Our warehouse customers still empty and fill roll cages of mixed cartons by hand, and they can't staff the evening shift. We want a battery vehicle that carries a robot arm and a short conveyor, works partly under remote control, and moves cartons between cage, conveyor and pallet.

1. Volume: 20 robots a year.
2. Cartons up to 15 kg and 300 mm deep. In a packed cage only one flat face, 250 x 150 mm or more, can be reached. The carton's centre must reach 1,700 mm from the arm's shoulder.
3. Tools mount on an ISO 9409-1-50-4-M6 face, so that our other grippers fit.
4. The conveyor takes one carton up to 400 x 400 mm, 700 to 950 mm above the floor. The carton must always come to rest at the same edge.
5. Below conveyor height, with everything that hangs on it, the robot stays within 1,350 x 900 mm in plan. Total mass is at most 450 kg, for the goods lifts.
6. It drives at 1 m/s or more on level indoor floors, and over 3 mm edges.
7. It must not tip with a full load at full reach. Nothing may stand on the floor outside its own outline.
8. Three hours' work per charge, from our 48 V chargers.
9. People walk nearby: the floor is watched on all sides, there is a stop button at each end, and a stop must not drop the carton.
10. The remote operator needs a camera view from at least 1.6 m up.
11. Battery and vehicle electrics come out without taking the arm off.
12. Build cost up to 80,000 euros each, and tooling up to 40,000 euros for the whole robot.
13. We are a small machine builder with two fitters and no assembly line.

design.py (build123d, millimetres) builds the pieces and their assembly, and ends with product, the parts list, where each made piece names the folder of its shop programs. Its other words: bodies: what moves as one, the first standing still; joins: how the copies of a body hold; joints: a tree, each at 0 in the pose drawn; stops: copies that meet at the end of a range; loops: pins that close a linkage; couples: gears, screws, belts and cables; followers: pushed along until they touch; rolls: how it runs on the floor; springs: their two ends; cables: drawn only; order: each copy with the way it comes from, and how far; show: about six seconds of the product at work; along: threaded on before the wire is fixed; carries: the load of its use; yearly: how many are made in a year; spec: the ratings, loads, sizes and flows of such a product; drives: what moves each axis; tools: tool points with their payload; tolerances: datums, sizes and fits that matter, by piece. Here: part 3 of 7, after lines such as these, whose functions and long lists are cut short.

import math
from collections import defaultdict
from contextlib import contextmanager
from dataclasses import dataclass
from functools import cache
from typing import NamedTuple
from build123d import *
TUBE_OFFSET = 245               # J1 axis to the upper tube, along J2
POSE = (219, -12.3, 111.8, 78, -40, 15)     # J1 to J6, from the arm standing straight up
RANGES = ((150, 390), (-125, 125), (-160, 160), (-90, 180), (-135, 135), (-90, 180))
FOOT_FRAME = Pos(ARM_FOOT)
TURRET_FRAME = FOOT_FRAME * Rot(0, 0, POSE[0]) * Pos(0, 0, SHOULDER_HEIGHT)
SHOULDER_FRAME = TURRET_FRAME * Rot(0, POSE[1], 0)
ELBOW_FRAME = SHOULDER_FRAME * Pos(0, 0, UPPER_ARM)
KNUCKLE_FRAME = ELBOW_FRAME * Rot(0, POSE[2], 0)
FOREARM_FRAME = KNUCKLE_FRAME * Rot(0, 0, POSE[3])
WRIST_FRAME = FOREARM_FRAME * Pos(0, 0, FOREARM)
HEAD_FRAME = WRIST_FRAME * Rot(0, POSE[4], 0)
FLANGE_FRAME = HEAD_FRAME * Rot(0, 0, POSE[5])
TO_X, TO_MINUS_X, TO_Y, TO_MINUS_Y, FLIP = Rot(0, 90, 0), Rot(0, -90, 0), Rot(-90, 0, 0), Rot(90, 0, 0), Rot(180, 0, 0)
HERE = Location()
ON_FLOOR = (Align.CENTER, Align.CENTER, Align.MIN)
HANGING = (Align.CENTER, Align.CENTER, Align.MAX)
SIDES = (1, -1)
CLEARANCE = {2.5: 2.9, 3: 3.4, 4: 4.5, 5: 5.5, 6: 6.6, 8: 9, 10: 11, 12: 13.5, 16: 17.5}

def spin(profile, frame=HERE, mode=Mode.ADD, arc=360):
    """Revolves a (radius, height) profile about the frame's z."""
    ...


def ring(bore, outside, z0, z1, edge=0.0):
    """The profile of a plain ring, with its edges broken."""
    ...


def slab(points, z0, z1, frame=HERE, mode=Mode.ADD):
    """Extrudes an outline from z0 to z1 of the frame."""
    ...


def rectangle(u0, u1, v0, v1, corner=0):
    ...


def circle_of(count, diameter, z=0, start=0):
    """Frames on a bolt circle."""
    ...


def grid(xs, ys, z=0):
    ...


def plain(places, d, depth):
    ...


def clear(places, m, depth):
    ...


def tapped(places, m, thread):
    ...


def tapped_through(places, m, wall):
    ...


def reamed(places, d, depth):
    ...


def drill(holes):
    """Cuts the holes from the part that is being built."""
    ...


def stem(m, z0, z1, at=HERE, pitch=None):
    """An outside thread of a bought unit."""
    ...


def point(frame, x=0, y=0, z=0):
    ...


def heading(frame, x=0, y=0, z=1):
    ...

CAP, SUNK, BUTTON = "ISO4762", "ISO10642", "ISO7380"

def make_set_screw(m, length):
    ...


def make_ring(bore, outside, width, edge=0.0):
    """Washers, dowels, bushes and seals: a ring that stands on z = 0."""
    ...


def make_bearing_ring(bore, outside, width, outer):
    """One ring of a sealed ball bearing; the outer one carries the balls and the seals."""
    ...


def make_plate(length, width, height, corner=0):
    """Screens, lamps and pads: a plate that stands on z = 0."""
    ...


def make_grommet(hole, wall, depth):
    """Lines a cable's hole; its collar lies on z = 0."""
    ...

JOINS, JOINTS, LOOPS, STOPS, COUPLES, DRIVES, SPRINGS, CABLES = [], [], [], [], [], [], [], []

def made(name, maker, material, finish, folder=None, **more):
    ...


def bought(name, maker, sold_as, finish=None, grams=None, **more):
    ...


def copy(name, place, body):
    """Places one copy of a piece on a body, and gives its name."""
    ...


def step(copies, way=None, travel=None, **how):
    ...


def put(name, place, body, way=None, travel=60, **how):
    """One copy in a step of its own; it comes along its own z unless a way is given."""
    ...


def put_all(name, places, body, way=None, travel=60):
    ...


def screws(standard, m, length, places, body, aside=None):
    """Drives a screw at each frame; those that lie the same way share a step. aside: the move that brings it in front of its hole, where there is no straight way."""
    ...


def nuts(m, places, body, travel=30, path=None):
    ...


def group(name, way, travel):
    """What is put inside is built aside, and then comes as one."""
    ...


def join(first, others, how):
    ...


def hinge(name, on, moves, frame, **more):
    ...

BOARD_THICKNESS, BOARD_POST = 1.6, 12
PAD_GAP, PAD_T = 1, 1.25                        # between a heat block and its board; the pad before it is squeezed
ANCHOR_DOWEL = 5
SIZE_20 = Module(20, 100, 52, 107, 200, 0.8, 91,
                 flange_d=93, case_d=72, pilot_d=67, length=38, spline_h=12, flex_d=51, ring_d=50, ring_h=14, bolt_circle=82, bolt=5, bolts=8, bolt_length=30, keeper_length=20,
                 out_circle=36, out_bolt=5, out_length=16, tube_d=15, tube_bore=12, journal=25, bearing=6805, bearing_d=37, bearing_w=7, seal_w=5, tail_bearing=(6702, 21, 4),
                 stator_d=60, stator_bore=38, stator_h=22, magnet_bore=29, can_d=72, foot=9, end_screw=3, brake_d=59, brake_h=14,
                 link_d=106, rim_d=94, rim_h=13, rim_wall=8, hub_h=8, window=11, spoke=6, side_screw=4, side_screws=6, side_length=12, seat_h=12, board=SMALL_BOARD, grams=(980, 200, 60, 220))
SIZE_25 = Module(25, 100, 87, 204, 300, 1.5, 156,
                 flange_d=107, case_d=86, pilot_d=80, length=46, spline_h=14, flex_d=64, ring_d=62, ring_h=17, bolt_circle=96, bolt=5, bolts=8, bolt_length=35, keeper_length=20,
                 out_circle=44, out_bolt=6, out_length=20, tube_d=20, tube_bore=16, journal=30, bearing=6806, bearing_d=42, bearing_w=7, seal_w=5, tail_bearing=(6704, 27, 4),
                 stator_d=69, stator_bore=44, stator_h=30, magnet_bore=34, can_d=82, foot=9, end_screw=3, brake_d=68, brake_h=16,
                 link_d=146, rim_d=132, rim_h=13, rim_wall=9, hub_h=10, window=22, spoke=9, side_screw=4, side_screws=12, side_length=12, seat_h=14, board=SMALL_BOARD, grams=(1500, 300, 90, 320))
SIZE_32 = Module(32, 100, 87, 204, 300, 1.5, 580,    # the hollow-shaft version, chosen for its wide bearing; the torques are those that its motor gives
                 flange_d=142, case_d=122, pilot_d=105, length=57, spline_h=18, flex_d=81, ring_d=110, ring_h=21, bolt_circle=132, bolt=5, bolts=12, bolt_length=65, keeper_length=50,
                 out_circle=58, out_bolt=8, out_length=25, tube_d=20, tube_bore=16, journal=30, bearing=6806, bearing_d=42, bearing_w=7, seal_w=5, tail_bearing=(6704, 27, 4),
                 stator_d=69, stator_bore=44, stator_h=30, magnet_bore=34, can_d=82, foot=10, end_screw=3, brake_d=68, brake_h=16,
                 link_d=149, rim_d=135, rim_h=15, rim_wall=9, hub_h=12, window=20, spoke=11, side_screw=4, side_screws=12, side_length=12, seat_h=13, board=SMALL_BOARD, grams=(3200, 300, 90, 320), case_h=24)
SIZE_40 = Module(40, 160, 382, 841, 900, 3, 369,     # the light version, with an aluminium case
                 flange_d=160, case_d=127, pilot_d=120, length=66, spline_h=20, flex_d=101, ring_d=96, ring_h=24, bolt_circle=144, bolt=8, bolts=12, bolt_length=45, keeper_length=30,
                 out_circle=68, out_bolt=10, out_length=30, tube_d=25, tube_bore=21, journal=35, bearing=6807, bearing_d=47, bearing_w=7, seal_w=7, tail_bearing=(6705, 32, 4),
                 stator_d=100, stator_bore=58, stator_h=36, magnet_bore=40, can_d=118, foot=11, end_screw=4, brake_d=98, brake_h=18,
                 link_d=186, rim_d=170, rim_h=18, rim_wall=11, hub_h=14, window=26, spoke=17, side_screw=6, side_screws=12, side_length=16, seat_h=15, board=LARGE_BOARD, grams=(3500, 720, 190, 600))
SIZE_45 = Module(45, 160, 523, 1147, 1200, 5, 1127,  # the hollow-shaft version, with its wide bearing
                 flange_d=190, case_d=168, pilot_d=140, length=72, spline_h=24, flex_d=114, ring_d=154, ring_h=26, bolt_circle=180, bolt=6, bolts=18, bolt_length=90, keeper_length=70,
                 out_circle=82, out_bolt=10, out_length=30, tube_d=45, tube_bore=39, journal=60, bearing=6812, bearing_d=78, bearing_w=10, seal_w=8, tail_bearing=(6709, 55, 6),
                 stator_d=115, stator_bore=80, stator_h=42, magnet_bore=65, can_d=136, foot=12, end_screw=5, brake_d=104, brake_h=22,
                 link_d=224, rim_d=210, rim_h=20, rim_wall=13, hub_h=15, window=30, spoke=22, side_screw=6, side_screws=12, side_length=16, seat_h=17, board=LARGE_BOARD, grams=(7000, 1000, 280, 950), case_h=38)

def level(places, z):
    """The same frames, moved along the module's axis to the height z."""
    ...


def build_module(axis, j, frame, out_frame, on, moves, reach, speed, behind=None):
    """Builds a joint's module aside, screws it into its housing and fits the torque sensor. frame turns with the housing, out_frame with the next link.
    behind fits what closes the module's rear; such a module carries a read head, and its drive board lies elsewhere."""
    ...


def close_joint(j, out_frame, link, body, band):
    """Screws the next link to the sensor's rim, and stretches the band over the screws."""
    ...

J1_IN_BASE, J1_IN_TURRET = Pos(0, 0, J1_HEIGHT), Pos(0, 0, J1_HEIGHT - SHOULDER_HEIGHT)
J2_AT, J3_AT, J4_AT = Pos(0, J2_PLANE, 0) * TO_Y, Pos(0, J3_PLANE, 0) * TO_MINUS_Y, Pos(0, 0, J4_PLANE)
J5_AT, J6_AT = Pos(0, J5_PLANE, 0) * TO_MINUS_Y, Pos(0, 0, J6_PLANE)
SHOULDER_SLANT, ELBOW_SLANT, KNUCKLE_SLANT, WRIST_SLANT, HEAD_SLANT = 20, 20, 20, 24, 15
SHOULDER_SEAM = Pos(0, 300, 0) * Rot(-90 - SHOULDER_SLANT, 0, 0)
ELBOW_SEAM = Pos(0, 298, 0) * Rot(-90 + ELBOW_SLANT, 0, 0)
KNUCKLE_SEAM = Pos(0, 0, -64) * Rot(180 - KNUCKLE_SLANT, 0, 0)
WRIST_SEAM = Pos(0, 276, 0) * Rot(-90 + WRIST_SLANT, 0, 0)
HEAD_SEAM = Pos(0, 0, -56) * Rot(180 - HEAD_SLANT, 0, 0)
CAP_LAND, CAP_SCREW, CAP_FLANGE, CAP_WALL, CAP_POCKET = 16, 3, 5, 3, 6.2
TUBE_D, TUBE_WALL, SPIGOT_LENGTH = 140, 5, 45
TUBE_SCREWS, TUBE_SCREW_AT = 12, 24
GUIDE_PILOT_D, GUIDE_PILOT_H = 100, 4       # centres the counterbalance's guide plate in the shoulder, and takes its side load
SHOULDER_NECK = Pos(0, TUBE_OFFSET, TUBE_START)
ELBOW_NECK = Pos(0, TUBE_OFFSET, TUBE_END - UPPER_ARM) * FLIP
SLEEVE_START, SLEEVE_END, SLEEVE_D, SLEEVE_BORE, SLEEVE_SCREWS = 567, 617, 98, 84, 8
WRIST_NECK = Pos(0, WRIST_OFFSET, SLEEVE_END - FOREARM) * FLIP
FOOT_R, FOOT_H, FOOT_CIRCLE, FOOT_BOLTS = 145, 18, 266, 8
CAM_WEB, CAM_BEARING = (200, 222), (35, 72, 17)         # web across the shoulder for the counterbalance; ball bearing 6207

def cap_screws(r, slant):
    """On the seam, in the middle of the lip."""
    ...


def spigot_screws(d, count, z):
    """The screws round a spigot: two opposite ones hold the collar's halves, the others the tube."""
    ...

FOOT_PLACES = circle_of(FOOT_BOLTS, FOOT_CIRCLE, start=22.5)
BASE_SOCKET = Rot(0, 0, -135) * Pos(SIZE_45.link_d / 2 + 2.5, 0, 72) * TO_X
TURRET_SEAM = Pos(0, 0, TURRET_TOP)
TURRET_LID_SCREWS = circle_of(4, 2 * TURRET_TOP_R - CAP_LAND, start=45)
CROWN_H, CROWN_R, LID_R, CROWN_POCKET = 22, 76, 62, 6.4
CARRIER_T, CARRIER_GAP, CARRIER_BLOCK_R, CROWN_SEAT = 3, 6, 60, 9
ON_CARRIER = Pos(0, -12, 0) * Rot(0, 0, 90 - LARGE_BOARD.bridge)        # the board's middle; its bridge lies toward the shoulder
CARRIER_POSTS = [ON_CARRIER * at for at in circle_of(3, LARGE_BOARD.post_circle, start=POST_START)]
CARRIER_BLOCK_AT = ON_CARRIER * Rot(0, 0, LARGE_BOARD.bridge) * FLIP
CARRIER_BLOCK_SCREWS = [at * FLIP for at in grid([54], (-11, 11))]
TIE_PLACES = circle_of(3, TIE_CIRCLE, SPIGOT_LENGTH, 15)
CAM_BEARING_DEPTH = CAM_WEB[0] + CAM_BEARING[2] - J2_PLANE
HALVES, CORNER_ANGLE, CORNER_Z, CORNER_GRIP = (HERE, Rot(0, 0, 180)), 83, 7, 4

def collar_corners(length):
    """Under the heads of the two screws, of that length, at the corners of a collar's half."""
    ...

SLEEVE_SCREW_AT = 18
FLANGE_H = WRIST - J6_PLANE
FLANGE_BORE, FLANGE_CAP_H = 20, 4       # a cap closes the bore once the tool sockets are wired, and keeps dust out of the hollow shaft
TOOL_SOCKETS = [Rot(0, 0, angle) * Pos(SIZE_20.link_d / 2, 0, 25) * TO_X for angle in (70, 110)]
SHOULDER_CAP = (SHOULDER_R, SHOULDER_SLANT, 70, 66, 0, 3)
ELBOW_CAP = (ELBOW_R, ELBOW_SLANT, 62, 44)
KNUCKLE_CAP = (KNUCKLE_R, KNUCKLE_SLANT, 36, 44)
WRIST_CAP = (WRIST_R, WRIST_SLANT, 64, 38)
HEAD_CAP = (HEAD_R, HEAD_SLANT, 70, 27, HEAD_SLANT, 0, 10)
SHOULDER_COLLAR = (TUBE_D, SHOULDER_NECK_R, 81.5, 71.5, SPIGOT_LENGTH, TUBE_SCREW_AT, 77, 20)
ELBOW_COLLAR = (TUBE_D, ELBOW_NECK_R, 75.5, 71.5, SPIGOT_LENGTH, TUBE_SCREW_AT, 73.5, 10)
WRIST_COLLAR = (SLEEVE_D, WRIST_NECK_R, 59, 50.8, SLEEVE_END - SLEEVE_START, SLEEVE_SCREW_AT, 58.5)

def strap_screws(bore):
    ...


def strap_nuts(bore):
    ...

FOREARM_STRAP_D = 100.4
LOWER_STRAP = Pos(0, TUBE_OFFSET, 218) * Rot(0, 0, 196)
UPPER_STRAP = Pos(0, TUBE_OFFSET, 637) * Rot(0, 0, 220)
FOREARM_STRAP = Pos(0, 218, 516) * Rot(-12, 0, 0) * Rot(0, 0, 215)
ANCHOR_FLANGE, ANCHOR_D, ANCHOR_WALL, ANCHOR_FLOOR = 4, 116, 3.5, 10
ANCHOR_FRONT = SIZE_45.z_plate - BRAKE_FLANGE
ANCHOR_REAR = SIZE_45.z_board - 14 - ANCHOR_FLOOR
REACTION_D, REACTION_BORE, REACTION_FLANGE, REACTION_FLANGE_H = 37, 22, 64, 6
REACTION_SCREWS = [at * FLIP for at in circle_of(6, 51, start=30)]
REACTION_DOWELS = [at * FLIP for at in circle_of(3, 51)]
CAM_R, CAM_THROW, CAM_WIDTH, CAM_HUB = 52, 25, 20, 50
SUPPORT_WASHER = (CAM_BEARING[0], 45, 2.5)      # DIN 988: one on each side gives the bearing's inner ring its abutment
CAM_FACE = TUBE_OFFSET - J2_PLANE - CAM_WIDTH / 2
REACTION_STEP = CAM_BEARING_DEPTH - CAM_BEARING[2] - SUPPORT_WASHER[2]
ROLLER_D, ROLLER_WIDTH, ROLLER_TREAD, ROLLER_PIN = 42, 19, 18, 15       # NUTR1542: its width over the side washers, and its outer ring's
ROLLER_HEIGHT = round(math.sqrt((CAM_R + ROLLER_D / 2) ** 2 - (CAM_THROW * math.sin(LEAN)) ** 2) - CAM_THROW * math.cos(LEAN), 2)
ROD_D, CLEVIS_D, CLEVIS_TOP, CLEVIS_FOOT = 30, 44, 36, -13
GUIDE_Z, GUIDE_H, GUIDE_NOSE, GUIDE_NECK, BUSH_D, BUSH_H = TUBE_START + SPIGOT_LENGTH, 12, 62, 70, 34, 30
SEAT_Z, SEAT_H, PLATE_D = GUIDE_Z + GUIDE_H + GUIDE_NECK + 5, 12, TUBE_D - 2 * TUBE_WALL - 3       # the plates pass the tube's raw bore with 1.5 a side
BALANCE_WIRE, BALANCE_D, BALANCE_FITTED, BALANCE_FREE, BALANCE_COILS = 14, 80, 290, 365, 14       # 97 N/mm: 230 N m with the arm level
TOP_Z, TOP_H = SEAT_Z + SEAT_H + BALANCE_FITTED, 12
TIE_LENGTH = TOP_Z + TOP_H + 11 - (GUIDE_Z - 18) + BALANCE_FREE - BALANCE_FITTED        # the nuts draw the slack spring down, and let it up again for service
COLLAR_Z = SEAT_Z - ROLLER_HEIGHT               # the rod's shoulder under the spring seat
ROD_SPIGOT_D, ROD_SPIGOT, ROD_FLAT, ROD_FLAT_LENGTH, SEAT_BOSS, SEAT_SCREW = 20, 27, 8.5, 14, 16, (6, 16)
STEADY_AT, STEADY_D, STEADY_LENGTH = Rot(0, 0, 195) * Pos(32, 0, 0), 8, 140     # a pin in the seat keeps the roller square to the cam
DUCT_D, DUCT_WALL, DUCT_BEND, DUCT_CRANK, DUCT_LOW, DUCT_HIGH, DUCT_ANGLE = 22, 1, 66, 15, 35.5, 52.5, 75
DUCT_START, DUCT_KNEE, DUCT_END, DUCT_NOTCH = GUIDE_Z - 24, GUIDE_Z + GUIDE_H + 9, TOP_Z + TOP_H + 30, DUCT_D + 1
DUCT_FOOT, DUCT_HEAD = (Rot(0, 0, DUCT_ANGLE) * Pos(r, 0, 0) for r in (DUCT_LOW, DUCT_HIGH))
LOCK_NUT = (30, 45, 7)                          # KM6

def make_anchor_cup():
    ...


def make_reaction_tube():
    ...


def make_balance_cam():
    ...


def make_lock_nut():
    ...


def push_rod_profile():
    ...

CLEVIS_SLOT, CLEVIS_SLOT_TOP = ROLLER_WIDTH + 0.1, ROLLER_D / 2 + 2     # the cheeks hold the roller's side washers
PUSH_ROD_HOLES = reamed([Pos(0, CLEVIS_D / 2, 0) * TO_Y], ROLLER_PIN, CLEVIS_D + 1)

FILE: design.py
@cache
def make_push_rod():
    """Its origin is the roller's axis."""
    with BuildPart() as rod:
        spin(push_rod_profile())
        slab(rectangle(-CLEVIS_D, CLEVIS_D, -CLEVIS_SLOT / 2, CLEVIS_SLOT / 2), CLEVIS_FOOT, CLEVIS_SLOT_TOP, mode=Mode.SUBTRACT)
        slab(rectangle(ROD_FLAT, ROD_D, -ROD_D, ROD_D), COLLAR_Z + ROD_SPIGOT - ROD_FLAT_LENGTH, COLLAR_Z + ROD_SPIGOT, mode=Mode.SUBTRACT)
        drill(PUSH_ROD_HOLES)
    return rod.part


class Disc(NamedTuple):
    """A turned plate of the counterbalance, with a boss below and above it."""
    bore: float
    outside: float
    height: float
    boss_d: float
    below: float
    above: float
    holes: tuple
    pilot: float = 0
    notch: float = 0

    def profile(self):
        r, boss = self.outside / 2, self.boss_d / 2
        root = [(boss, -GUIDE_PILOT_H), (self.pilot / 2, -GUIDE_PILOT_H, -0.8), (self.pilot / 2, 0)] if self.pilot else [(boss, 0)]
        under = [(boss, -self.below, -1.5), *root] if self.below else []
        over = [(boss, self.height), (boss, self.height + self.above, -1.5)] if self.above else []
        return [(self.bore / 2, -self.below, -0.8), *under, (r, 0, -0.8), (r, self.height, -0.8), *over, (self.bore / 2, self.height + self.above, -0.8)]


def tie_holes(height):
    return clear(level(TIE_PLACES, height), 8, height)


SPRING_PILOT = BALANCE_D - 2 * BALANCE_WIRE - 1.5
SEAT_SCREW_AT = Pos(SPRING_PILOT / 2, 0, SEAT_H + SEAT_BOSS / 2) * TO_X
GUIDE_HOLES = tie_holes(GUIDE_H) + plain(level([DUCT_FOOT], GUIDE_H), DUCT_D + 0.2, GUIDE_H + GUIDE_PILOT_H) + reamed(level([STEADY_AT], GUIDE_H), STEADY_D + 2, GUIDE_H + GUIDE_PILOT_H + 1)
SEAT_HOLES = reamed([STEADY_AT * FLIP], STEADY_D, SEAT_H + 1) + tapped_through([SEAT_SCREW_AT], SEAT_SCREW[0], (SPRING_PILOT - ROD_SPIGOT_D) / 2 + 0.5)
GUIDE_PLATE = Disc(BUSH_D, PLATE_D, GUIDE_H, 47, GUIDE_NOSE, GUIDE_NECK, tuple(GUIDE_HOLES), pilot=GUIDE_PILOT_D - 0.06)
SPRING_SEAT = Disc(ROD_SPIGOT_D, BALANCE_D, SEAT_H, SPRING_PILOT, 0, SEAT_BOSS, tuple(SEAT_HOLES))
TOP_PLATE = Disc(36, PLATE_D, TOP_H, SPRING_PILOT, 24, 0, tuple(tie_holes(TOP_H)), notch=DUCT_NOTCH)


def make_balance_plate(disc):
    with BuildPart() as plate:
        spin(disc.profile())
        if disc.notch:
            with BuildSketch(Plane(DUCT_HEAD)):
                SlotCenterPoint((10, 0), (0, 0), disc.notch)
            extrude(amount=disc.height, mode=Mode.SUBTRACT)
        drill(disc.holes)
    return plate.part


DUCT_RISE = (DUCT_HIGH - DUCT_LOW) / math.tan(math.radians(DUCT_CRANK))
DUCT_WAY = [(DUCT_LOW, DUCT_START), (DUCT_LOW, DUCT_KNEE), (DUCT_HIGH, DUCT_KNEE + DUCT_RISE), (DUCT_HIGH, DUCT_END)]


@cache
def make_cable_duct():
    with BuildPart() as duct:
        with BuildLine(Plane.XZ):
            FilletPolyline(*DUCT_WAY, radius=DUCT_BEND)
        with BuildSketch(Plane((DUCT_LOW, 0, DUCT_START))):
            Circle(DUCT_D / 2)
            Circle(DUCT_D / 2 - DUCT_WALL, mode=Mode.SUBTRACT)
        sweep()
    return duct.part


made("Anchor cup", (make_anchor_cup,), "aluminium 7075-T6", "aluminium")
made("Reaction tube", (make_reaction_tube,), "alloy steel 42CrMo4", "steel")
made("Balance cam", (make_balance_cam,), "case-hardening steel 16MnCr5", "steel")
made("Push rod", (make_push_rod,), "alloy steel 42CrMo4", "steel")
made("Guide plate", (make_balance_plate, GUIDE_PLATE), "aluminium 7075-T6", "aluminium")
made("Spring seat", (make_balance_plate, SPRING_SEAT), "aluminium 7075-T6", "aluminium")
made("Spring top plate", (make_balance_plate, TOP_PLATE), "aluminium 7075-T6", "aluminium")
made("Balance spring", (make_ring, BALANCE_D - 2 * BALANCE_WIRE, BALANCE_D, BALANCE_FITTED), "spring steel", "blackened steel")
bought("Tie rod", (make_ring, 0, 8, TIE_LENGTH), f"threaded rod M8 x {TIE_LENGTH}, 10.9", "zinc steel", material="steel", threads=[stem(8, 0, TIE_LENGTH)])
made("Cable duct", (make_cable_duct,), "aluminium 5052-H32", "aluminium")
bought("Duct bush", (make_grommet, DUCT_D - 2 * DUCT_WALL, 0.5, 8), f"nylon end bush for a {DUCT_D} mm conduit, bore 19", "white plastic", material="PA6")
bought("Seat set screw", (make_set_screw, *SEAT_SCREW), "ISO4026 M{}x{}".format(*SEAT_SCREW))
bought("Anchor dowel", (make_ring, 0, ANCHOR_DOWEL, 28, 0.5), f"ISO2338 {ANCHOR_DOWEL}x28")
bought("Reaction dowel", (make_ring, 0, 6, 16, 0.6), "ISO2338 6x16")
bought("Support washer", (make_ring, *SUPPORT_WASHER), "hardened support washer DIN 988 SS {} x {} x {}".format(*SUPPORT_WASHER), "steel", material="steel")
bought("Bearing 6207 outer ring", (make_bearing_ring, *CAM_BEARING, True), "ball bearing 6207 2RS, 35 x 72 x 17", "steel", material="steel")
bought("Bearing 6207 inner ring", (make_bearing_ring, *CAM_BEARING, False), "ball bearing 6207 2RS, 35 x 72 x 17", "steel", material="steel")
bought("Track roller", (make_ring, 20.1, ROLLER_D, ROLLER_TREAD, 0.5), "yoke track roller bearing NUTR1542, 15 x 42 x 19", "steel", material="steel")
bought("Track roller sleeve", (make_ring, ROLLER_PIN, 20, ROLLER_WIDTH), "yoke track roller bearing NUTR1542, 15 x 42 x 19", "steel", material="steel")
bought("Roller pin", (make_ring, 0, ROLLER_PIN - 0.02, 40, 0.8), "hardened ground pin 15 h6 x 40", "steel", material="steel")
bought("Guide bush", (make_ring, ROD_D + 0.02, BUSH_D + 0.07, BUSH_H, 0.5), f"PTFE-lined bronze bush {ROD_D} x {BUSH_D} x {BUSH_H}", "bronze", material="bronze")
bought("Steady bush", (make_ring, STEADY_D + 0.08, STEADY_D + 2.04, GUIDE_H, 0.3), f"PTFE-lined bronze bush {STEADY_D} x {STEADY_D + 2} x {GUIDE_H}", "bronze", material="bronze")
bought("Steady pin", (make_ring, 0, STEADY_D - 0.02, STEADY_LENGTH, 0.8), f"hardened ground pin {STEADY_D} h6 x {STEADY_LENGTH}", "steel", material="steel")
bought("Lock nut", (make_lock_nut,), "bearing lock nut KM6, M30 x 1.5, self-locking", "blackened steel", material="steel", threads=[{**stem(LOCK_NUT[0], 0, LOCK_NUT[2], pitch=1.5), "male": False}])


def build_anchor():
    """Behind the J2 module: the cup and the reaction tube, both on dowels. The leads of motor, brake and read head are drawn out through the cup's floor; no plug stays inside."""
    frame = TURRET_FRAME * J2_AT
    cup = put("Anchor cup", frame, "turret", heading(frame, z=-1))
    put("Reaction tube", frame, "turret", heading(frame, z=-1), 350)
    join(cup, put_all("Reaction dowel", [frame * at for at in level(REACTION_DOWELS, ANCHOR_REAR + ANCHOR_FLOOR)], "turret", travel=20), "press")
    screws(CAP, 6, 16, [frame * at for at in level(REACTION_SCREWS, ANCHOR_REAR - REACTION_FLANGE_H)], "turret")
    screws(CAP, SIZE_45.end_screw, 25, [frame * at for at in level(SIZE_45.end_places, ANCHOR_FRONT - ANCHOR_FLANGE)], "turret")


def build_balancer():
    cam_frame, axis = TURRET_FRAME * J2_AT, SHOULDER_FRAME * Pos(0, TUBE_OFFSET, 0)
    roller_frame, up, down = axis * Pos(0, 0, ROLLER_HEIGHT), heading(axis), heading(axis, z=-1)
    put("Support washer", cam_frame * Pos(0, 0, CAM_BEARING_DEPTH), "turret", travel=150)
    cam = put("Balance cam", cam_frame, "turret", travel=150)      # its track is greased
    put("Lock nut", cam_frame * Pos(0, 0, CAM_FACE + CAM_WIDTH), "turret", travel=150)
    with group("push rod", up, 200):
        rod = put("Push rod", roller_frame, "push rod")
        roller, sleeve = step([copy("Track roller", roller_frame * TO_Y * Pos(0, 0, -ROLLER_TREAD / 2), "balance roller"),
                               copy("Track roller sleeve", roller_frame * TO_Y * Pos(0, 0, -ROLLER_WIDTH / 2), "push rod")], heading(axis, z=-1), 45)
        join(put("Roller pin", roller_frame * TO_Y * Pos(0, 0, -20), "push rod", travel=45), [rod, sleeve], "glue")      # retaining compound
    ties = [axis * Pos(at.position.X, at.position.Y, 0) for at in TIE_PLACES]
    put_all("Tie rod", [at * Pos(0, 0, GUIDE_Z - 18) for at in ties], "upper arm", travel=30)
    with group("guide plate", up, 560):
        plate = put("Guide plate", axis * Pos(0, 0, GUIDE_Z), "upper arm")
        join(plate, [put("Guide bush", axis * Pos(0, 0, GUIDE_Z - GUIDE_NOSE), "upper arm", down, 35), put("Guide bush", axis * Pos(0, 0, GUIDE_Z + GUIDE_H + GUIDE_NECK - BUSH_H), "upper arm", up, 35),
                     put("Steady bush", axis * STEADY_AT * Pos(0, 0, GUIDE_Z), "upper arm", up, 80)], "press")
    nuts(8, [at * Pos(0, 0, GUIDE_Z + GUIDE_H) for at in ties], "upper arm", 480)
    with group("cable duct", up, 45):
        duct = put("Cable duct", axis * Rot(0, 0, DUCT_ANGLE), "upper arm")
        join(duct, [put("Duct bush", axis * at, "upper arm", travel=15) for at in (DUCT_FOOT * Pos(0, 0, DUCT_START) * FLIP, DUCT_HEAD * Pos(0, 0, DUCT_END))], "glue")
    join(plate, duct, "glue")
    with group("spring seat", up, 530):
        seat = put("Spring seat", axis * Pos(0, 0, SEAT_Z), "push rod")
        join(seat, put("Steady pin", axis * STEADY_AT * Pos(0, 0, SEAT_Z + SEAT_H - 0.5) * FLIP, "push rod", travel=20), "glue")      # retaining compound
    put("Seat set screw", axis * Pos(ROD_FLAT + SEAT_SCREW[1], 0, SEAT_Z + SEAT_SCREW_AT.position.Z) * TO_X, "push rod", travel=20)
    spring = put("Balance spring", axis * Pos(0, 0, SEAT_Z + SEAT_H), "upper arm", travel=400)
    put("Spring top plate", axis * Pos(0, 0, TOP_Z), "upper arm", travel=130)
    nuts(8, [at * Pos(0, 0, TOP_Z + TOP_H) for at in ties], "upper arm", 90)
    JOINTS.append({"name": "balance stroke", "type": "slide", "on": "upper arm", "moves": "push rod", "at": point(roller_frame), "axis": up, "range": [-1, 38]})
    hinge("balance roller", "push rod", "balance roller", roller_frame * TO_Y)
    SPRINGS.append({"copy": spring, "from": ["push rod", point(axis, z=SEAT_Z + SEAT_H)], "to": ["upper arm", point(axis, z=TOP_Z)]})
    return {"joint": "balance stroke", "between": [roller, cam], "toward": -1}


# ================================================================ The arm, put together from the foot outward

def fit_cap(name, frame, sizes, body, inside=None):
    """inside: the name and place of what is stuck into the cap."""
    if inside:
        with group(name.lower(), heading(frame), 80):
            cap = put(name, frame, body)
            join(cap, put(*inside, body, travel=70), "glue")
    else:
        cap = put(name, frame, body, travel=80)
    screws(CAP, CAP_SCREW, 12, [frame * at for at in level(cap_screws(*sizes[:2]), CAP_FLANGE)], body)
    return cap


def fit_collar(name, neck, sizes, length, body):
    z, r, *corner_lengths = sizes[5:]
    for half in (neck * turn for turn in HALVES):
        put(name, half, body, heading(half, 1, 0, 0), 100)
        screws(SUNK, 4, length, [half * Pos(r, 0, z) * TO_X], body)
        for corner_length in corner_lengths:
            screws(BUTTON, 3, corner_length, [half * at for at in collar_corners(corner_length)], body)


def fit_strap(name, frame, bore, body):
    """Two screws draw the halves tight on the link."""
    put(f"{name} eye", frame, body, heading(frame, 1, 0, 0), 80)
    put(name, frame, body, heading(frame, -1, 0, 0), 80)
    screws(CAP, 4, 25, [frame * at for at in strap_screws(bore)], body)
    nuts(4, [frame * at for at in strap_nuts(bore)], body, 10)

def limits(axis):
    """A joint's range, measured from the pose as drawn."""
    return [round(end - POSE[axis - 1], 1) for end in RANGES[axis - 1]]


COUPLING, COUPLING_AT = (32, 16, 12, 2), TURRET_SEAM * Pos(8, 18, CARRIER_T) * Rot(0, 0, 10)        # joins J2's motor to the three tails of its board
FUSE, FUSE_AT = (36, 16, 14, 2), ELBOW_SEAM * Pos(0, 0, ELBOW_CAP[2] - CAP_WALL) * FLIP    # where the bus steps down to 2.5 mm2; it comes out with the elbow's cap
J2_BOARD = TURRET_SEAM * ON_CARRIER * Pos(0, 0, -CARRIER_GAP - SIZE_45.z_board)     # the board lies in this frame as the others do in their modules'
bought("Motor coupling", (make_plate, *COUPLING), "keyed cable plug and socket MT60, three 60 A contacts, on an adhesive base", "#d8b21c plastic", 20, material="PA6 V0")
bought("Wrist fuse", (make_plate, *FUSE), "in-line holder with a mini blade fuse 15 A 58 V DC, on an adhesive base", "black plastic", 12, material="PA6 V0")


def build_crown():
    top, j = TURRET_FRAME * TURRET_SEAM, SIZE_45
    block_at, posts = top * CARRIER_BLOCK_AT, [top * at * FLIP for at in CARRIER_POSTS]
    with group("J2 board", [0, 0, 1], 50):
        carrier = put("Board carrier", top, "turret")       # it and its block lie on thermal paste
        block = put("Carrier block", block_at, "turret", travel=10)
        screws(CAP, 3, 8, [block_at * at * Pos(0, 0, CARRIER_T) for at in CARRIER_BLOCK_SCREWS], "turret")
        join(block, put(f"{j.board.name} pad", block_at * Pos(0, 0, CARRIER_GAP - PAD_GAP), "turret", travel=10), "glue")
        put_all("Board spacer", posts, "turret", travel=10)
        put(j.board.name, TURRET_FRAME * J2_BOARD * Pos(0, 0, j.z_board) * FLIP, "turret", travel=20)
        screws(CAP, 3, 12, [at * Pos(0, 0, CARRIER_GAP + BOARD_THICKNESS) for at in posts], "turret")
        join(carrier, put("Motor coupling", TURRET_FRAME * COUPLING_AT, "turret", travel=20), "glue")
    with group("crown", [0, 0, 1], 30):
        join(put("Turret crown", top, "turret"), put("Turret lid", top * Pos(0, 0, CROWN_H - 3), "turret", travel=10), "glue")
    screws(CAP, CAP_SCREW, 16, [top * at for at in level(TURRET_LID_SCREWS, CROWN_SEAT)], "turret")


def build_arm():
    put("Base", FOOT_FRAME, "vehicle", travel=40)
    screws(CAP, 10, 35, [FOOT_FRAME * at for at in level(FOOT_PLACES, FOOT_H)], "vehicle")
    put("Base socket", FOOT_FRAME * BASE_SOCKET, "vehicle", travel=15)
    build_module("J1", SIZE_45, FOOT_FRAME * J1_IN_BASE, TURRET_FRAME * J1_IN_TURRET, "vehicle", "turret", limits(1), 100)

    turret = put("Turret", TURRET_FRAME, "turret", travel=40)
    close_joint(SIZE_45, TURRET_FRAME * J1_IN_TURRET, turret, "turret", "Gap band 45")
    build_module("J2", SIZE_45, TURRET_FRAME * J2_AT, SHOULDER_FRAME * J2_AT, "turret", "upper arm", limits(2), 80, build_anchor)
    build_crown()

    outward, up = heading(SHOULDER_FRAME, 0, 1, 0), heading(SHOULDER_FRAME)
    put("Support washer", TURRET_FRAME * J2_AT * Pos(0, 0, REACTION_STEP), "turret", travel=80)
    with group("shoulder", outward, 140):
        shoulder = put("Shoulder", SHOULDER_FRAME, "upper arm")
        bearing = J2_AT * Pos(0, 0, CAM_BEARING_DEPTH - CAM_BEARING[2])
        outer, _ = step([copy("Bearing 6207 outer ring", SHOULDER_FRAME * bearing, "upper arm"), copy("Bearing 6207 inner ring", TURRET_FRAME * bearing, "turret")], heading(SHOULDER_FRAME, 0, -1, 0), 90)
        join(shoulder, outer, "press")
    close_joint(SIZE_45, SHOULDER_FRAME * J2_AT, shoulder, "upper arm", "Gap band 45")
    follower = build_balancer()
    put("Upper tube", SHOULDER_FRAME * SHOULDER_NECK, "upper arm", travel=540)
    put("Elbow", ELBOW_FRAME, "upper arm", up)
    for name, neck, sizes, length in (("Shoulder collar", SHOULDER_FRAME * SHOULDER_NECK, SHOULDER_COLLAR, 25), ("Elbow collar", ELBOW_FRAME * ELBOW_NECK, ELBOW_COLLAR, 16)):
        screws(SUNK, 6, 16, [neck * at for at in spigot_screws(TUBE_D - 0.8, TUBE_SCREWS, TUBE_SCREW_AT)[0]], "upper arm")
        fit_collar(name, neck, sizes, length, "upper arm")
    build_module("J3", SIZE_40, ELBOW_FRAME * J3_AT, KNUCKLE_FRAME * J3_AT, "upper arm", "knuckle", [-v for v in reversed(limits(3))], 100)
    fit_cap("Shoulder cap", SHOULDER_FRAME * SHOULDER_SEAM, SHOULDER_CAP, "upper arm")
    fit_cap("Elbow cap", ELBOW_FRAME * ELBOW_SEAM, ELBOW_CAP, "upper arm", ("Wrist fuse", ELBOW_FRAME * FUSE_AT))

    knuckle = put("Knuckle", KNUCKLE_FRAME, "knuckle", heading(KNUCKLE_FRAME * J3_AT), 40)
    close_joint(SIZE_40, KNUCKLE_FRAME * J3_AT, knuckle, "knuckle", "Gap band 40")
    build_module("J4", SIZE_32, KNUCKLE_FRAME * J4_AT, FOREARM_FRAME * J4_AT, "knuckle", "forearm", limits(4), 180)
    fit_cap("Knuckle cap", KNUCKLE_FRAME * KNUCKLE_SEAM, KNUCKLE_CAP, "knuckle")

    forearm = put("Forearm", FOREARM_FRAME, "forearm", travel=40)
    close_joint(SIZE_32, FOREARM_FRAME * J4_AT, forearm, "forearm", "Gap band 32")
    put("Wrist", WRIST_FRAME, "forearm")
    screws(SUNK, 5, 16, [WRIST_FRAME * WRIST_NECK * at for at in spigot_screws(SLEEVE_D - 0.8, SLEEVE_SCREWS, SLEEVE_SCREW_AT)[0]], "forearm")
    fit_collar("Wrist collar", WRIST_FRAME * WRIST_NECK, WRIST_COLLAR, 25, "forearm")
    build_module("J5", SIZE_25, WRIST_FRAME * J5_AT, HEAD_FRAME * J5_AT, "forearm", "head", [-v for v in reversed(limits(5))], 180)
    fit_cap("Wrist cap", WRIST_FRAME * WRIST_SEAM, WRIST_CAP, "forearm")

    head = put("Head", HEAD_FRAME, "head", heading(HEAD_FRAME * J5_AT), 40)
    close_joint(SIZE_25, HEAD_FRAME * J5_AT, head, "head", "Light gap band 25")
    build_module("J6", SIZE_20, HEAD_FRAME * J6_AT, FLANGE_FRAME * J6_AT, "head", "hand", limits(6), 180)
    cap = fit_cap("Head cap", HEAD_FRAME * HEAD_SEAM, HEAD_CAP, "head")
    join(cap, put("Teaching keypad", HEAD_FRAME * HEAD_SEAM * Rot(HEAD_SLANT, 0, 0) * Pos(0, 0, HEAD_CAP[2]), "head", travel=10), "glue")

    flange = put("Tool flange", FLANGE_FRAME * J6_AT, "hand", travel=30)
    close_joint(SIZE_20, FLANGE_FRAME * J6_AT, flange, "hand", "Gap band 20")
    for at in TOOL_SOCKETS:
        put("Tool socket", FLANGE_FRAME * J6_AT * at, "hand", travel=15)
    join(flange, put("Flange cap", FLANGE_FRAME * J6_AT * Pos(0, 0, FLANGE_H - 7 - FLANGE_CAP_H), "hand", travel=20), "press")

    fit_strap("Tube strap", SHOULDER_FRAME * LOWER_STRAP, TUBE_D, "upper arm")
    fit_strap("Tube strap", SHOULDER_FRAME * UPPER_STRAP, TUBE_D, "upper arm")
    fit_strap("Forearm strap", FOREARM_FRAME * FOREARM_STRAP, FOREARM_STRAP_D, "forearm")
    return follower


# ================================================================ Sheet metal

class Fold(NamedTuple):
    """A bent sheet: the middle line of its section on a plane, and how far it runs along that plane's normal."""
    plane: Plane
    path: list
    t: float
    r: float
    w0: float
    w1: float


ALONG_Y, ALONG_X = Plane.XZ, Plane.YZ       # sections in (x, z), which run to -y; and in (y, z), which run to +x


def fold(sheet):
    """Extrudes a bent sheet's section."""
    path, sides = [Vector(p) for p in sheet.path], []
    ways = [(b - a).normalized() for a, b in zip(path, path[1:])]
    for hand in SIDES:
        side = []
        for at, before, after in zip(path, ways[:1] + ways, ways + ways[-1:]):
            turn, middle = before.cross(after).Z, (before + after) / (1 + before.dot(after))
            corner = at + Vector(-middle.Y, middle.X) * (hand * sheet.t / 2)
            side.append((corner.X, corner.Y, 0 if abs(turn) < 1e-9 else sheet.r if turn * hand > 0 else sheet.r + sheet.t))
        sides.append(side)
    return slab(sides[0] + sides[1][::-1], sheet.w0, sheet.w1, sheet.plane.location)


EDGE_BREAK = 0.3        # on bent sheets and sawn ends that a hand meets


def cut_edges(sheet, t):
    """Where a bent sheet's two skins meet its cut faces, which are strips no wider than it is thick."""
    cut = [face for face in sheet.faces() if 2 * face.area < t * face.outer_wire().length]
    skin = {edge for face in sheet.faces() if face not in cut for edge in face.edges()}
    return [edge for face in cut for edge in face.edges() if edge in skin]


def punch(places, d, depth):
    """Round holes of a laser-cut piece."""
    add([Solid.make_cylinder(d / 2, 2 * depth).moved(at * Pos(0, 0, -depth)) for at in places], mode=Mode.SUBTRACT)


# ================================================================ Bought boxes: drivers, converters, controllers

UNIT_FOOT, UNIT_EAR, TERMINAL_H, TERMINAL_PITCH = 3, 14, 12, 16


class Unit(NamedTuple):
    """A bought box that stands on z = 0 on a flange, with a row of terminals on its lid."""
    length: float
    width: float
    height: float
    terminals: int
    fins: int = 0
    screw: int = 5

    def screws(self):
        return grid([side * (self.length + UNIT_EAR) / 2 for side in SIDES], [0] if self.width < 150 else [side * (self.width / 2 - 25) for side in SIDES], UNIT_FOOT)

    def terminal(self, k):
        return Pos((k - (self.terminals - 1) / 2) * TERMINAL_PITCH, min(12 - self.width / 2, 0), self.height + TERMINAL_H)


@cache
def make_unit(unit):
    with BuildPart() as box:
        slab(rectangle(-unit.length / 2 - UNIT_EAR, unit.length / 2 + UNIT_EAR, -unit.width / 2, unit.width / 2, 3), 0, UNIT_FOOT)
        slab(rectangle(-unit.length / 2, unit.length / 2, -unit.width / 2, unit.width / 2, 4), 0, unit.height)
        with Locations([unit.terminal(k) for k in range(unit.terminals)]):
            Box(TERMINAL_PITCH - 2, 14, TERMINAL_H, align=HANGING)
        if unit.fins:
            with Locations((0, 13, unit.height)), GridLocations((unit.length - 16) / unit.fins, 1, unit.fins, 1):
                Box(2.5, unit.width - 36, 10, align=ON_FLOOR)
        punch(unit.screws(), CLEARANCE[unit.screw], UNIT_FOOT)
    return box.part


def unit_holes(unit, at, depth):
    return tapped_through([at * screw * Pos(0, 0, -UNIT_FOOT) for screw in unit.screws()], unit.screw, depth)


def fit_unit(name, unit, at, length=10, body="vehicle", frame=HERE, travel=60):
    put(name, frame * at, body, travel=travel)
    screws(CAP, unit.screw, length, [frame * at * screw for screw in unit.screws()], body)


HALF_WIDTH, HALF_LENGTH, CORNER_R, SKIRT_Z, COVER_TOP = 367, 559, 90, 35, 260
SHOULDER_X, SHOULDER_Z = 318, 226           # the sloping band along each side
STEEL, STEEL_R = 6, 8
TUB_X, TUB_Y, TUB_Z, TUB_FLANGE_X, CHASSIS_TOP = 215, 320, 25, 288, 258
FLOOR_TOP = TUB_Z + STEEL
BEAM_T, BEAM_R, BEAM_X, BEAM_Y, CASTER_X, CASTER_H = 8, 10, 356, 456, 302, 130       # the casters stand as wide as they can swivel inside the covers
TOP_PLATE_X, TOP_PLATE_Y, TOP_PLATE_H = 255, 458, 10
VEHICLE_TOP = CHASSIS_TOP + TOP_PLATE_H
ENDS = (HERE, Rot(0, 0, 180))               # front and rear

BATTERY_W, BATTERY_L, BATTERY_H = 360, 404, 80      # it slides out under the front beam
BATTERY_AT = Pos(0, -BEAM_Y, FLOOR_TOP)
BATTERY_TERMINALS = grid((TERMINAL_PITCH, 0, -TERMINAL_PITCH), [170], BATTERY_H + TERMINAL_H)
RETAINER_T, RETAINER_XS, SKIRT_FIX_Z = 5, (-95, 95), 60
RETAINER_SCREWS = [Pos(-15, 160), Pos(15, 160), Pos(0, SKIRT_FIX_Z)]      # two into the beam; a standoff of the cover's skirt goes into the battery or the tray
RETAINERS = [Pos(x, -BEAM_Y, 0) * TO_MINUS_Y for x in RETAINER_XS]
BATTERY_HOLES = tapped([BATTERY_AT.inverse() * at * RETAINER_SCREWS[2] for at in RETAINERS], 6, 13)
# The electrics stand on a tray: unplugged through the hand holes, it slides out under the rear beam
TRAY_X, TRAY_FRONT, TRAY_LIP, TRAY_TOP = 199, 70, 96, FLOOR_TOP + STEEL
TRAY = Fold(ALONG_X, [(TRAY_FRONT, TRAY_TOP - STEEL / 2), (BEAM_Y - STEEL / 2, TRAY_TOP - STEEL / 2), (BEAM_Y - STEEL / 2, TRAY_LIP)], STEEL, STEEL_R, -TRAY_X, TRAY_X)
POWER_BOX, POWER_BOX_AT = Unit(150, 100, 70, 9), Pos(-100, 130, TRAY_TOP)
WHEEL_DRIVER, WHEEL_DRIVER_AT = Unit(150, 100, 40, 6, 12), Pos(100, 130, TRAY_TOP)
CONVERTER, CONVERTER_AT = Unit(150, 100, 32, 4, 12), Pos(-102, 250, TRAY_TOP)
VEHICLE_CONTROLLER, VEHICLE_CONTROLLER_AT = Unit(180, 100, 50, 11), Pos(92, 250, TRAY_TOP)
TRAY_UNITS = (("Power box", POWER_BOX, POWER_BOX_AT), ("Wheel driver", WHEEL_DRIVER, WHEEL_DRIVER_AT), ("Converter", CONVERTER, CONVERTER_AT), ("Vehicle controller", VEHICLE_CONTROLLER, VEHICLE_CONTROLLER_AT))
TRAY_HOLES = [hole for _, unit, at in TRAY_UNITS for hole in unit_holes(unit, at, STEEL)] + tapped_through([ENDS[1] * at * RETAINER_SCREWS[2] for at in RETAINERS], 6, STEEL)

WHEEL_R, WHEEL_X, WHEEL_W = 100, 270, 50
ARM_X, ARM_T, PIVOT_Y, SPRING_Y, SPRING_X, TAB_Z = 225, 8, -165, 152, 266, 124
GEAR_D, GEAR_FLANGE_D, GEAR_CIRCLE, HUB_D, HUB_CIRCLE = 80, 124, 108, 70, 50
WHEEL_TRAVEL = 5                            # degrees of the swing arm, each way: 14 mm at the wheel
PIVOT_D, PIVOT_HUB_D, PIVOT_FLANGE_D, PIVOT_LENGTH = 25, 36, 66, 50
PIVOT_PLAY = 0.6                            # along the pin: more than plate, hub and pin scatter together
STOP_D = 28                                 # of the bump stop and of the washer that ends the droop
BUMP = round((SPRING_Y - PIVOT_Y + STOP_D / 2) * math.tan(math.radians(WHEEL_TRAVEL)))
SPRING_TOP = CHASSIS_TOP - STEEL
# Wire, outside, fitted, free, coils. Each wheel is pressed down with 910 N, and with 540 N at full droop: the two pull 1090 N, and the leading casters need 440 to climb a 3 mm edge.
WHEEL_SPRING = (4.5, 40, SPRING_TOP - TAB_Z - ARM_T, 184, 14)
# While the arm works, a valve shuts a hydraulic cylinder on each swing arm: the springs then can't lift the chassis, and the drive wheels stand as rigid as the casters
STRUT_Z, STRUT_LENGTH, STRUT_D, STRUT_ROD, STRUT_PIN, STRUT_EYE, STRUT_COIL = 215, 190, 28, 12, 15, 16, 62
STRUT_FACE, STRUT_PLAY, STRUT_Y = ARM_X + ARM_T + 3, 0.3, PIVOT_Y + STRUT_LENGTH
STRUT_PINS = {"Lock cylinder post": STRUT_FACE - TUB_X, "Lock cylinder pin": STRUT_FACE - ARM_X - ARM_T}       # on the tub and on the swing arm: the height of each one's foot
STRUT_LEAD_Y = STRUT_Y + STRUT_COIL + 22
SIDE_STANDOFF, END_STANDOFF = 150, 100


def outboard(side, x, y, z):
    """A frame on the right (1) or left (-1), with z pointing outward."""
    return Pos(side * x, y, z) * (TO_X if side > 0 else TO_MINUS_X)


TUB = Fold(ALONG_Y, [(-TUB_FLANGE_X, CHASSIS_TOP - 3), (3 - TUB_X, CHASSIS_TOP - 3), (3 - TUB_X, TUB_Z + 3), (TUB_X - 3, TUB_Z + 3), (TUB_X - 3, CHASSIS_TOP - 3), (TUB_FLANGE_X, CHASSIS_TOP - 3)],
           STEEL, STEEL_R, -TUB_Y, TUB_Y)
TOP_PLATE_SCREWS = grid((-241, 241), (-290, -190, -20, 60, 200, 290))
SIDE_COVER_SCREWS = [Pos(274, y, 0) for y in (-270, 0, 270)]
SIDE_STANDOFFS = [outboard(1, TUB_X, y, 60) for y in (-255, 255)]
TUB_HOLES = (tapped_through(level(TOP_PLATE_SCREWS, CHASSIS_TOP), 6, STEEL) + tapped_through([end * at for end in ENDS for at in level(SIDE_COVER_SCREWS, CHASSIS_TOP)], 5, STEEL)
             + tapped_through([end * at for end in ENDS for at in SIDE_STANDOFFS], 6, STEEL) + tapped_through(grid((-SPRING_X, SPRING_X), [SPRING_Y], CHASSIS_TOP), 6, STEEL)
             + clear([outboard(side, TUB_X, STRUT_Y, STRUT_Z) for side in SIDES], 8, STEEL) + plain([outboard(side, TUB_X, STRUT_LEAD_Y, STRUT_Z) for side in SIDES], 14, STEEL))


@cache
def make_tub():
    with BuildPart() as tub:
        fold(TUB)
        punch([outboard(side, TUB_X, 0, WHEEL_R + 1) for side in SIDES], GEAR_D + 31.5, STEEL + 1)
        punch([outboard(side, TUB_X, PIVOT_Y, WHEEL_R) for side in SIDES], CLEARANCE[12], STEEL + 1)
        for end in SIDES:       # hand holes to the battery's plug and to the fuses
            slab(rectangle(end * 195, end * 300, 115, 220, 15), -TUB_X, TUB_X, ALONG_X.location, Mode.SUBTRACT)
        drill(TUB_HOLES)
    return tub.part


@cache
def make_tray():
    with BuildPart() as tray:
        fold(TRAY)
        drill(TRAY_HOLES)
    return tray.part


BEAM_LOW, BEAM_OUTER, BEAM_INNER = CASTER_H + BEAM_T / 2, BEAM_T / 2 - BEAM_Y, -BEAM_T / 2 - TUB_Y
BEAM = Fold(ALONG_X, [(BEAM_OUTER, CASTER_H + 55), (BEAM_OUTER, BEAM_LOW), (BEAM_INNER, BEAM_LOW), (BEAM_INNER, CHASSIS_TOP)], BEAM_T, BEAM_R, -BEAM_X, BEAM_X)
CASTERS = [Pos(side * CASTER_X, -384, CASTER_H) for side in SIDES]
CASTER_BOLTS = [at * FLIP for at in grid((-40, 40), (-30, 30))]
END_STANDOFFS = [Pos(x, -BEAM_Y, 156) * TO_MINUS_Y for x in (-255, -150, 150, 255)]
# Under the scanner's slit the cover's skirt has three standoffs of its own: two on the retainers, and one on a hanger beside the scanner, so that nothing crosses the scanner's view
END_FACE = Pos(0, -BEAM_Y, 0) * TO_MINUS_Y
HANGER_SCREWS, HANGER_EYE = grid((190, 220), [160]), Pos(255, SKIRT_FIX_Z)
SKIRT_STANDOFFS = [*(at * RETAINER_SCREWS[2] for at in RETAINERS), END_FACE * HANGER_EYE]
LOCK_D, LOCK_H = 40, 44                     # a caster's solenoid stands up through the beam
SCANNER_X, SCANNER_Y, SCANNER_TOP = 327, -519, 139      # at two opposite corners: each sweeps one end and one flank, just over the casters' wheels
SCANNER_SCREWS = [Pos(SCANNER_X + x, -BEAM_Y, 172) * TO_MINUS_Y for x in (-18, 18)]
BEAM_WINDOW_Z = 215
BEAM_HOLES = (tapped_through([caster * at for caster in CASTERS for at in CASTER_BOLTS], 8, BEAM_T) + tapped_through(SCANNER_SCREWS, 5, BEAM_T)
              + tapped_through(END_STANDOFFS + [END_FACE * at for at in HANGER_SCREWS] + [retainer * at for retainer in RETAINERS for at in RETAINER_SCREWS[:2]], 6, BEAM_T))


@cache
def make_caster_beam():
    with BuildPart() as beam:
        fold(BEAM)
        slab(rectangle(-190, 190, BEAM_WINDOW_Z - 25, BEAM_WINDOW_Z + 25, 15), TUB_Y - 1, TUB_Y + BEAM_T + 1, ALONG_Y.location, Mode.SUBTRACT)
        for side in SIDES:      # clear of the side covers' sloping bands
            slab([(side * (BEAM_X - 46), CHASSIS_TOP), (side * BEAM_X, CHASSIS_TOP), (side * BEAM_X, CHASSIS_TOP - 33)], TUB_Y - 1, TUB_Y + BEAM_T + 1, ALONG_Y.location, Mode.SUBTRACT)
        punch(CASTERS, LOCK_D + 2, BEAM_T)
        drill(BEAM_HOLES)
    return beam.part


SPACER_PLACES = grid((-238, 238), (-432, -240, 110, 380))
RISER_AT, RISER_D = Pos(-133, -10, 0), 70       # where cables leave the vehicle
TOP_PLATE_HOLES = tapped_through(level(SPACER_PLACES, TOP_PLATE_H), 8, TOP_PLATE_H) + clear(level(TOP_PLATE_SCREWS, TOP_PLATE_H), 6, TOP_PLATE_H)


@cache
def make_vehicle_top_plate():
    with BuildPart() as plate:
        slab(rectangle(-TOP_PLATE_X, TOP_PLATE_X, -TOP_PLATE_Y, TOP_PLATE_Y, 30), 0, TOP_PLATE_H)
        punch([RISER_AT], RISER_D, TOP_PLATE_H)
        drill(TOP_PLATE_HOLES)
    return plate.part


@cache
def make_battery():
    with BuildPart() as battery:
        slab(rectangle(-BATTERY_W / 2, BATTERY_W / 2, 0, BATTERY_L, 4), 0, BATTERY_H)
        with Locations(BATTERY_TERMINALS):
            Box(TERMINAL_PITCH - 2, 14, TERMINAL_H, align=HANGING)
        drill(BATTERY_HOLES)
    return battery.part


@cache
def make_battery_retainer():
    (_, high, _), (_, low, _) = RETAINER_SCREWS[0].position, RETAINER_SCREWS[2].position
    with BuildPart() as retainer:
        slab([(-14, low - 14, 5), (14, low - 14, 5), (28, high - 14), (28, high + 14, 5), (-28, high + 14, 5), (-28, high - 14)], 0, RETAINER_T)
        punch(RETAINER_SCREWS, 7.5, RETAINER_T)
    return retainer.part


@cache
def make_skirt_hanger():
    (left, high, _), (right, _, _), (x, low, _) = (at.position for at in (*HANGER_SCREWS, HANGER_EYE))
    with BuildPart() as hanger:
        slab([(left - 14, high + 14, 5), (left - 14, high - 14, 5), (x - 14, low - 14, 5), (x + 14, low - 14, 5), (x + 14, low + 14, 5), (right + 14, high - 14, 5), (right + 14, high + 14, 5)], 0, RETAINER_T)
        punch([*HANGER_SCREWS, HANGER_EYE], CLEARANCE[6], RETAINER_T)
    return hanger.part


# ---- Drive wheels on sprung swing arms

GEAR_SCREWS, PIVOT_SCREWS, WHEEL_SCREWS = circle_of(4, GEAR_CIRCLE, start=45), circle_of(4, 52, start=45), circle_of(4, HUB_CIRCLE, start=45)


def swing_arm_fold(side):
    return Fold(ALONG_Y, [(side * (ARM_X + ARM_T / 2), 30), (side * (ARM_X + ARM_T / 2), TAB_Z + ARM_T / 2), (side * (SPRING_X + 24), TAB_Z + ARM_T / 2)], ARM_T, 10, -SPRING_Y - 28, 28 - SPRING_Y)


def swing_arm_holes(side):
    face = ARM_X + ARM_T
    return (tapped_through([outboard(side, face, PIVOT_Y, STRUT_Z)] + [outboard(side, face, 0, WHEEL_R) * at for at in GEAR_SCREWS], 8, ARM_T)
            + tapped_through([outboard(side, face, PIVOT_Y, WHEEL_R) * at for at in PIVOT_SCREWS], 6, ARM_T))


@cache
def make_swing_arm(side):
    web = [(PIVOT_Y - 38, WHEEL_R - 36, 20), (-40, 34, 40), (50, 34, 40), (SPRING_Y + 28, 58, 15), (SPRING_Y + 28, TAB_Z - 10), (SPRING_Y - 28, TAB_Z - 10), (SPRING_Y - 28, TAB_Z - 22, 4), (SPRING_Y - 40, TAB_Z - 22, 4),
           (55, WHEEL_R + 66, 30), (PIVOT_Y + 40, WHEEL_R + 66, 20), (PIVOT_Y + 16, STRUT_Z + 18, 12), (PIVOT_Y - 16, STRUT_Z + 18, 12), (PIVOT_Y - 38, WHEEL_R + 36, 20)]
    with BuildPart() as arm:
        fold(swing_arm_fold(side))
        split(bisect_by=Plane.XY.offset(TAB_Z - 10))
        slab(web, side * ARM_X, side * (ARM_X + ARM_T), ALONG_X.location)
        punch([outboard(side, ARM_X, 0, WHEEL_R)], GEAR_D + 0.6, ARM_T)
        punch([outboard(side, ARM_X, PIVOT_Y, WHEEL_R)], PIVOT_HUB_D + 0.5, ARM_T)
        punch([Pos(side * SPRING_X, SPRING_Y, TAB_Z)], 22, ARM_T)
        drill(swing_arm_holes(side))
    return arm.part


def pivot_pin_profile():
    base = ARM_X - TUB_X
    return [(6.5, 0, -0.5), (22, 0, -0.5), (22, base, -0.5), (PIVOT_D / 2 - 0.03, base), (PIVOT_D / 2 - 0.03, base + PIVOT_LENGTH, -1), (6.5, base + PIVOT_LENGTH, -0.5)]


@cache
def make_pivot_pin():
    with BuildPart() as pin:
        spin(pivot_pin_profile())
    return pin.part


def pivot_hub_profile():
    r, end = PIVOT_HUB_D / 2, PIVOT_LENGTH - PIVOT_PLAY
    return [(PIVOT_D / 2, 0, -0.8), (r, 0, -0.5), (r, ARM_T), (PIVOT_FLANGE_D / 2, ARM_T, -0.5), (PIVOT_FLANGE_D / 2, ARM_T + 6, -0.5), (r, ARM_T + 6), (r, end, -0.5), (PIVOT_D / 2, end, -0.8)]


PIVOT_HUB_HOLES = clear(level(PIVOT_SCREWS, ARM_T + 6), 6, 6)


@cache
def make_pivot_hub():
    with BuildPart() as hub:
        spin(pivot_hub_profile())
        drill(PIVOT_HUB_HOLES)
    return hub.part


def strut_pin_profile(base):
    bore, journal, end = CLEARANCE[8] / 2, STRUT_PIN / 2 - 0.025, base + STRUT_EYE + STRUT_PLAY
    return [(bore, 0, -0.5), (15, 0, -0.5), (15, base, -0.5), (journal, base), (journal, end, -0.8), (bore, end, -0.3)]


@cache
def make_strut_pin(base):
    with BuildPart() as pin:
        spin(strut_pin_profile(base))
    return pin.part


@cache
def make_lock_cylinder():
    """Its origin is the middle of its eye: the barrel lies along -y, and the valve's coil behind the eye."""
    r, bore = STRUT_D / 2, STRUT_ROD / 2 + 0.05
    with BuildPart() as barrel:
        spin([(0, -STRUT_COIL), (r - 1, -STRUT_COIL, -1), (r - 1, -18), (7, -18), (7, 18), (r, 18, -1), (r, 130, -1), (bore, 130), (bore, 50), (0, 50)], TO_MINUS_Y)
        Cylinder(r - 1, STRUT_EYE)
        punch([HERE], STRUT_PIN, STRUT_EYE)
    return barrel.part


@cache
def make_lock_rod():
    with BuildPart() as rod:
        Cylinder(STRUT_D / 2 - 1, STRUT_EYE)
        spin(ring(0, STRUT_ROD, 0, STRUT_LENGTH - 65), TO_Y)
        punch([HERE], STRUT_PIN, STRUT_EYE)
    return rod.part


GUIDE_FOOT = TAB_Z - BUMP                   # the washer under the spring's guide ends the swing arm's droop
GUIDE_LENGTH = SPRING_TOP - GUIDE_FOOT
BUMP_STOP = (15, STOP_D, WHEEL_SPRING[2] - BUMP)


@cache
def make_gear_motor():
    """Its origin lies on the swing arm's outer face."""
    with BuildPart() as motor:
        spin([(0, -185), (36, -185, -2), (36, -150), (38, -150), (38, -70), (GEAR_D / 2, -70, -1), (GEAR_D / 2, 0), (GEAR_FLANGE_D / 2, 0), (GEAR_FLANGE_D / 2, 8, -1), (42, 8), (42, 24, -1), (HUB_D / 2 + 0.1, 24), (HUB_D / 2 + 0.1, 10), (0, 10)])
        punch(GEAR_SCREWS, CLEARANCE[8], 9)
    return motor.part


HUB_FACE = WHEEL_X + 20 - ARM_X - ARM_T
HUB_HOLES = tapped(level(WHEEL_SCREWS, HUB_FACE), 8, 14)


@cache
def make_gear_output():
    with BuildPart() as output:
        spin([(0, 10.1), (HUB_D / 2, 10.1), (HUB_D / 2, HUB_FACE, -1), (15, HUB_FACE), (15, HUB_FACE + 6, -1), (0, HUB_FACE + 6)])
        drill(HUB_HOLES)
    return output.part


@cache
def make_wheel_rim():
    with BuildPart() as rim:
        spin([(15.02, 20), (70, 20), (76, 0), (85, 0), (85, WHEEL_W), (76, WHEEL_W), (70, 30), (15.02, 30)])
        punch(level(WHEEL_SCREWS, 30), CLEARANCE[8], 11)
    return rim.part


@cache
def make_tyre():
    with BuildPart() as tyre:
        spin([(85, 0), (WHEEL_R, 0, 5), (WHEEL_R, WHEEL_W, 5), (85, WHEEL_W)])
    return tyre.part


# ---- Casters: each hangs from z = 0

CASTER_R, CASTER_W, CASTER_TRAIL = 40, 32, 20
CASTER_AXLE = Pos(0, CASTER_TRAIL, CASTER_R - CASTER_H) * TO_X


@cache
def make_caster_plate():
    with BuildPart() as plate:
        slab(rectangle(-50, 50, -41, 41, 8), -5, 0)
        Cylinder(33, 13, align=HANGING)
        spin(ring(0, LOCK_D, -1, LOCK_H, 0.8))
        punch(CASTER_BOLTS, CLEARANCE[8], 6)
    return plate.part


@cache
def make_caster_fork():
    cheek, low = [(-26, -19), (26, -19), (CASTER_TRAIL + 14, CASTER_R - CASTER_H - 14, 10), (CASTER_TRAIL - 18, CASTER_R - CASTER_H - 14, 10)], CASTER_W / 2 + 1
    with BuildPart() as fork:
        spin(ring(0, 70, -23, -13.05, 1))
        for side in SIDES:
            slab(cheek, side * low, side * (low + 4), ALONG_X.location)
        spin(ring(0, 12, -low - 6, low + 6), CASTER_AXLE)
    return fork.part


@cache
def make_caster_wheel():
    with BuildPart() as wheel:
        spin([(6.05, -CASTER_W / 2 - 0.8), (12, -CASTER_W / 2 - 0.8), (14, 4 - CASTER_W / 2), (CASTER_R - 12, 4 - CASTER_W / 2), (CASTER_R - 10, -CASTER_W / 2), (CASTER_R, -CASTER_W / 2, 6), (CASTER_R, CASTER_W / 2, 6),
              (CASTER_R - 10, CASTER_W / 2), (CASTER_R - 12, CASTER_W / 2 - 4), (14, CASTER_W / 2 - 4), (12, CASTER_W / 2 + 0.8), (6.05, CASTER_W / 2 + 0.8)])
    return wheel.part


# ---- Covers, and what they carry

COVER_T, COVER_RIM, COVER_DRAFT, COVER_EDGE = 3, 460, 3, 9
RECESS_Z, RECESS_SLOPE, RECESS_HALF, RECESS_FLARE = 118, 22, 84, 35
RECESS = Pos(0, -HALF_LENGTH, RECESS_Z) * Rot(90 - RECESS_SLOPE, 0, 0)     # its floor: y runs up it, z out of it
SCAN_LOW, SCAN_HIGH, FLANK_SLIT_END = 80, 104, -40
SCANNER_NOTCH = (SCANNER_X - 44, HALF_WIDTH + 20, SCANNER_TOP - 73, SCANNER_TOP + 13)
SCAN_SLIT = (-265, SCANNER_X - 24, SCAN_LOW, SCAN_HIGH)
COVER_ROOF = Pos(0, -COVER_RIM, COVER_TOP) * Rot(COVER_DRAFT, 0, 0)
STOP_AT, STATUS_AT = COVER_ROOF * Pos(-284, -56, 0), COVER_ROOF * Pos(0, -16, 0)
DISPLAY_AT = RECESS * Pos(0, 82, 0)

DISPLAY_SCREWS = grid((-55, 55), [0])
LIGHT_STRIPS = [Pos(side * 205, -HALF_LENGTH, 122) * TO_MINUS_Y for side in SIDES]
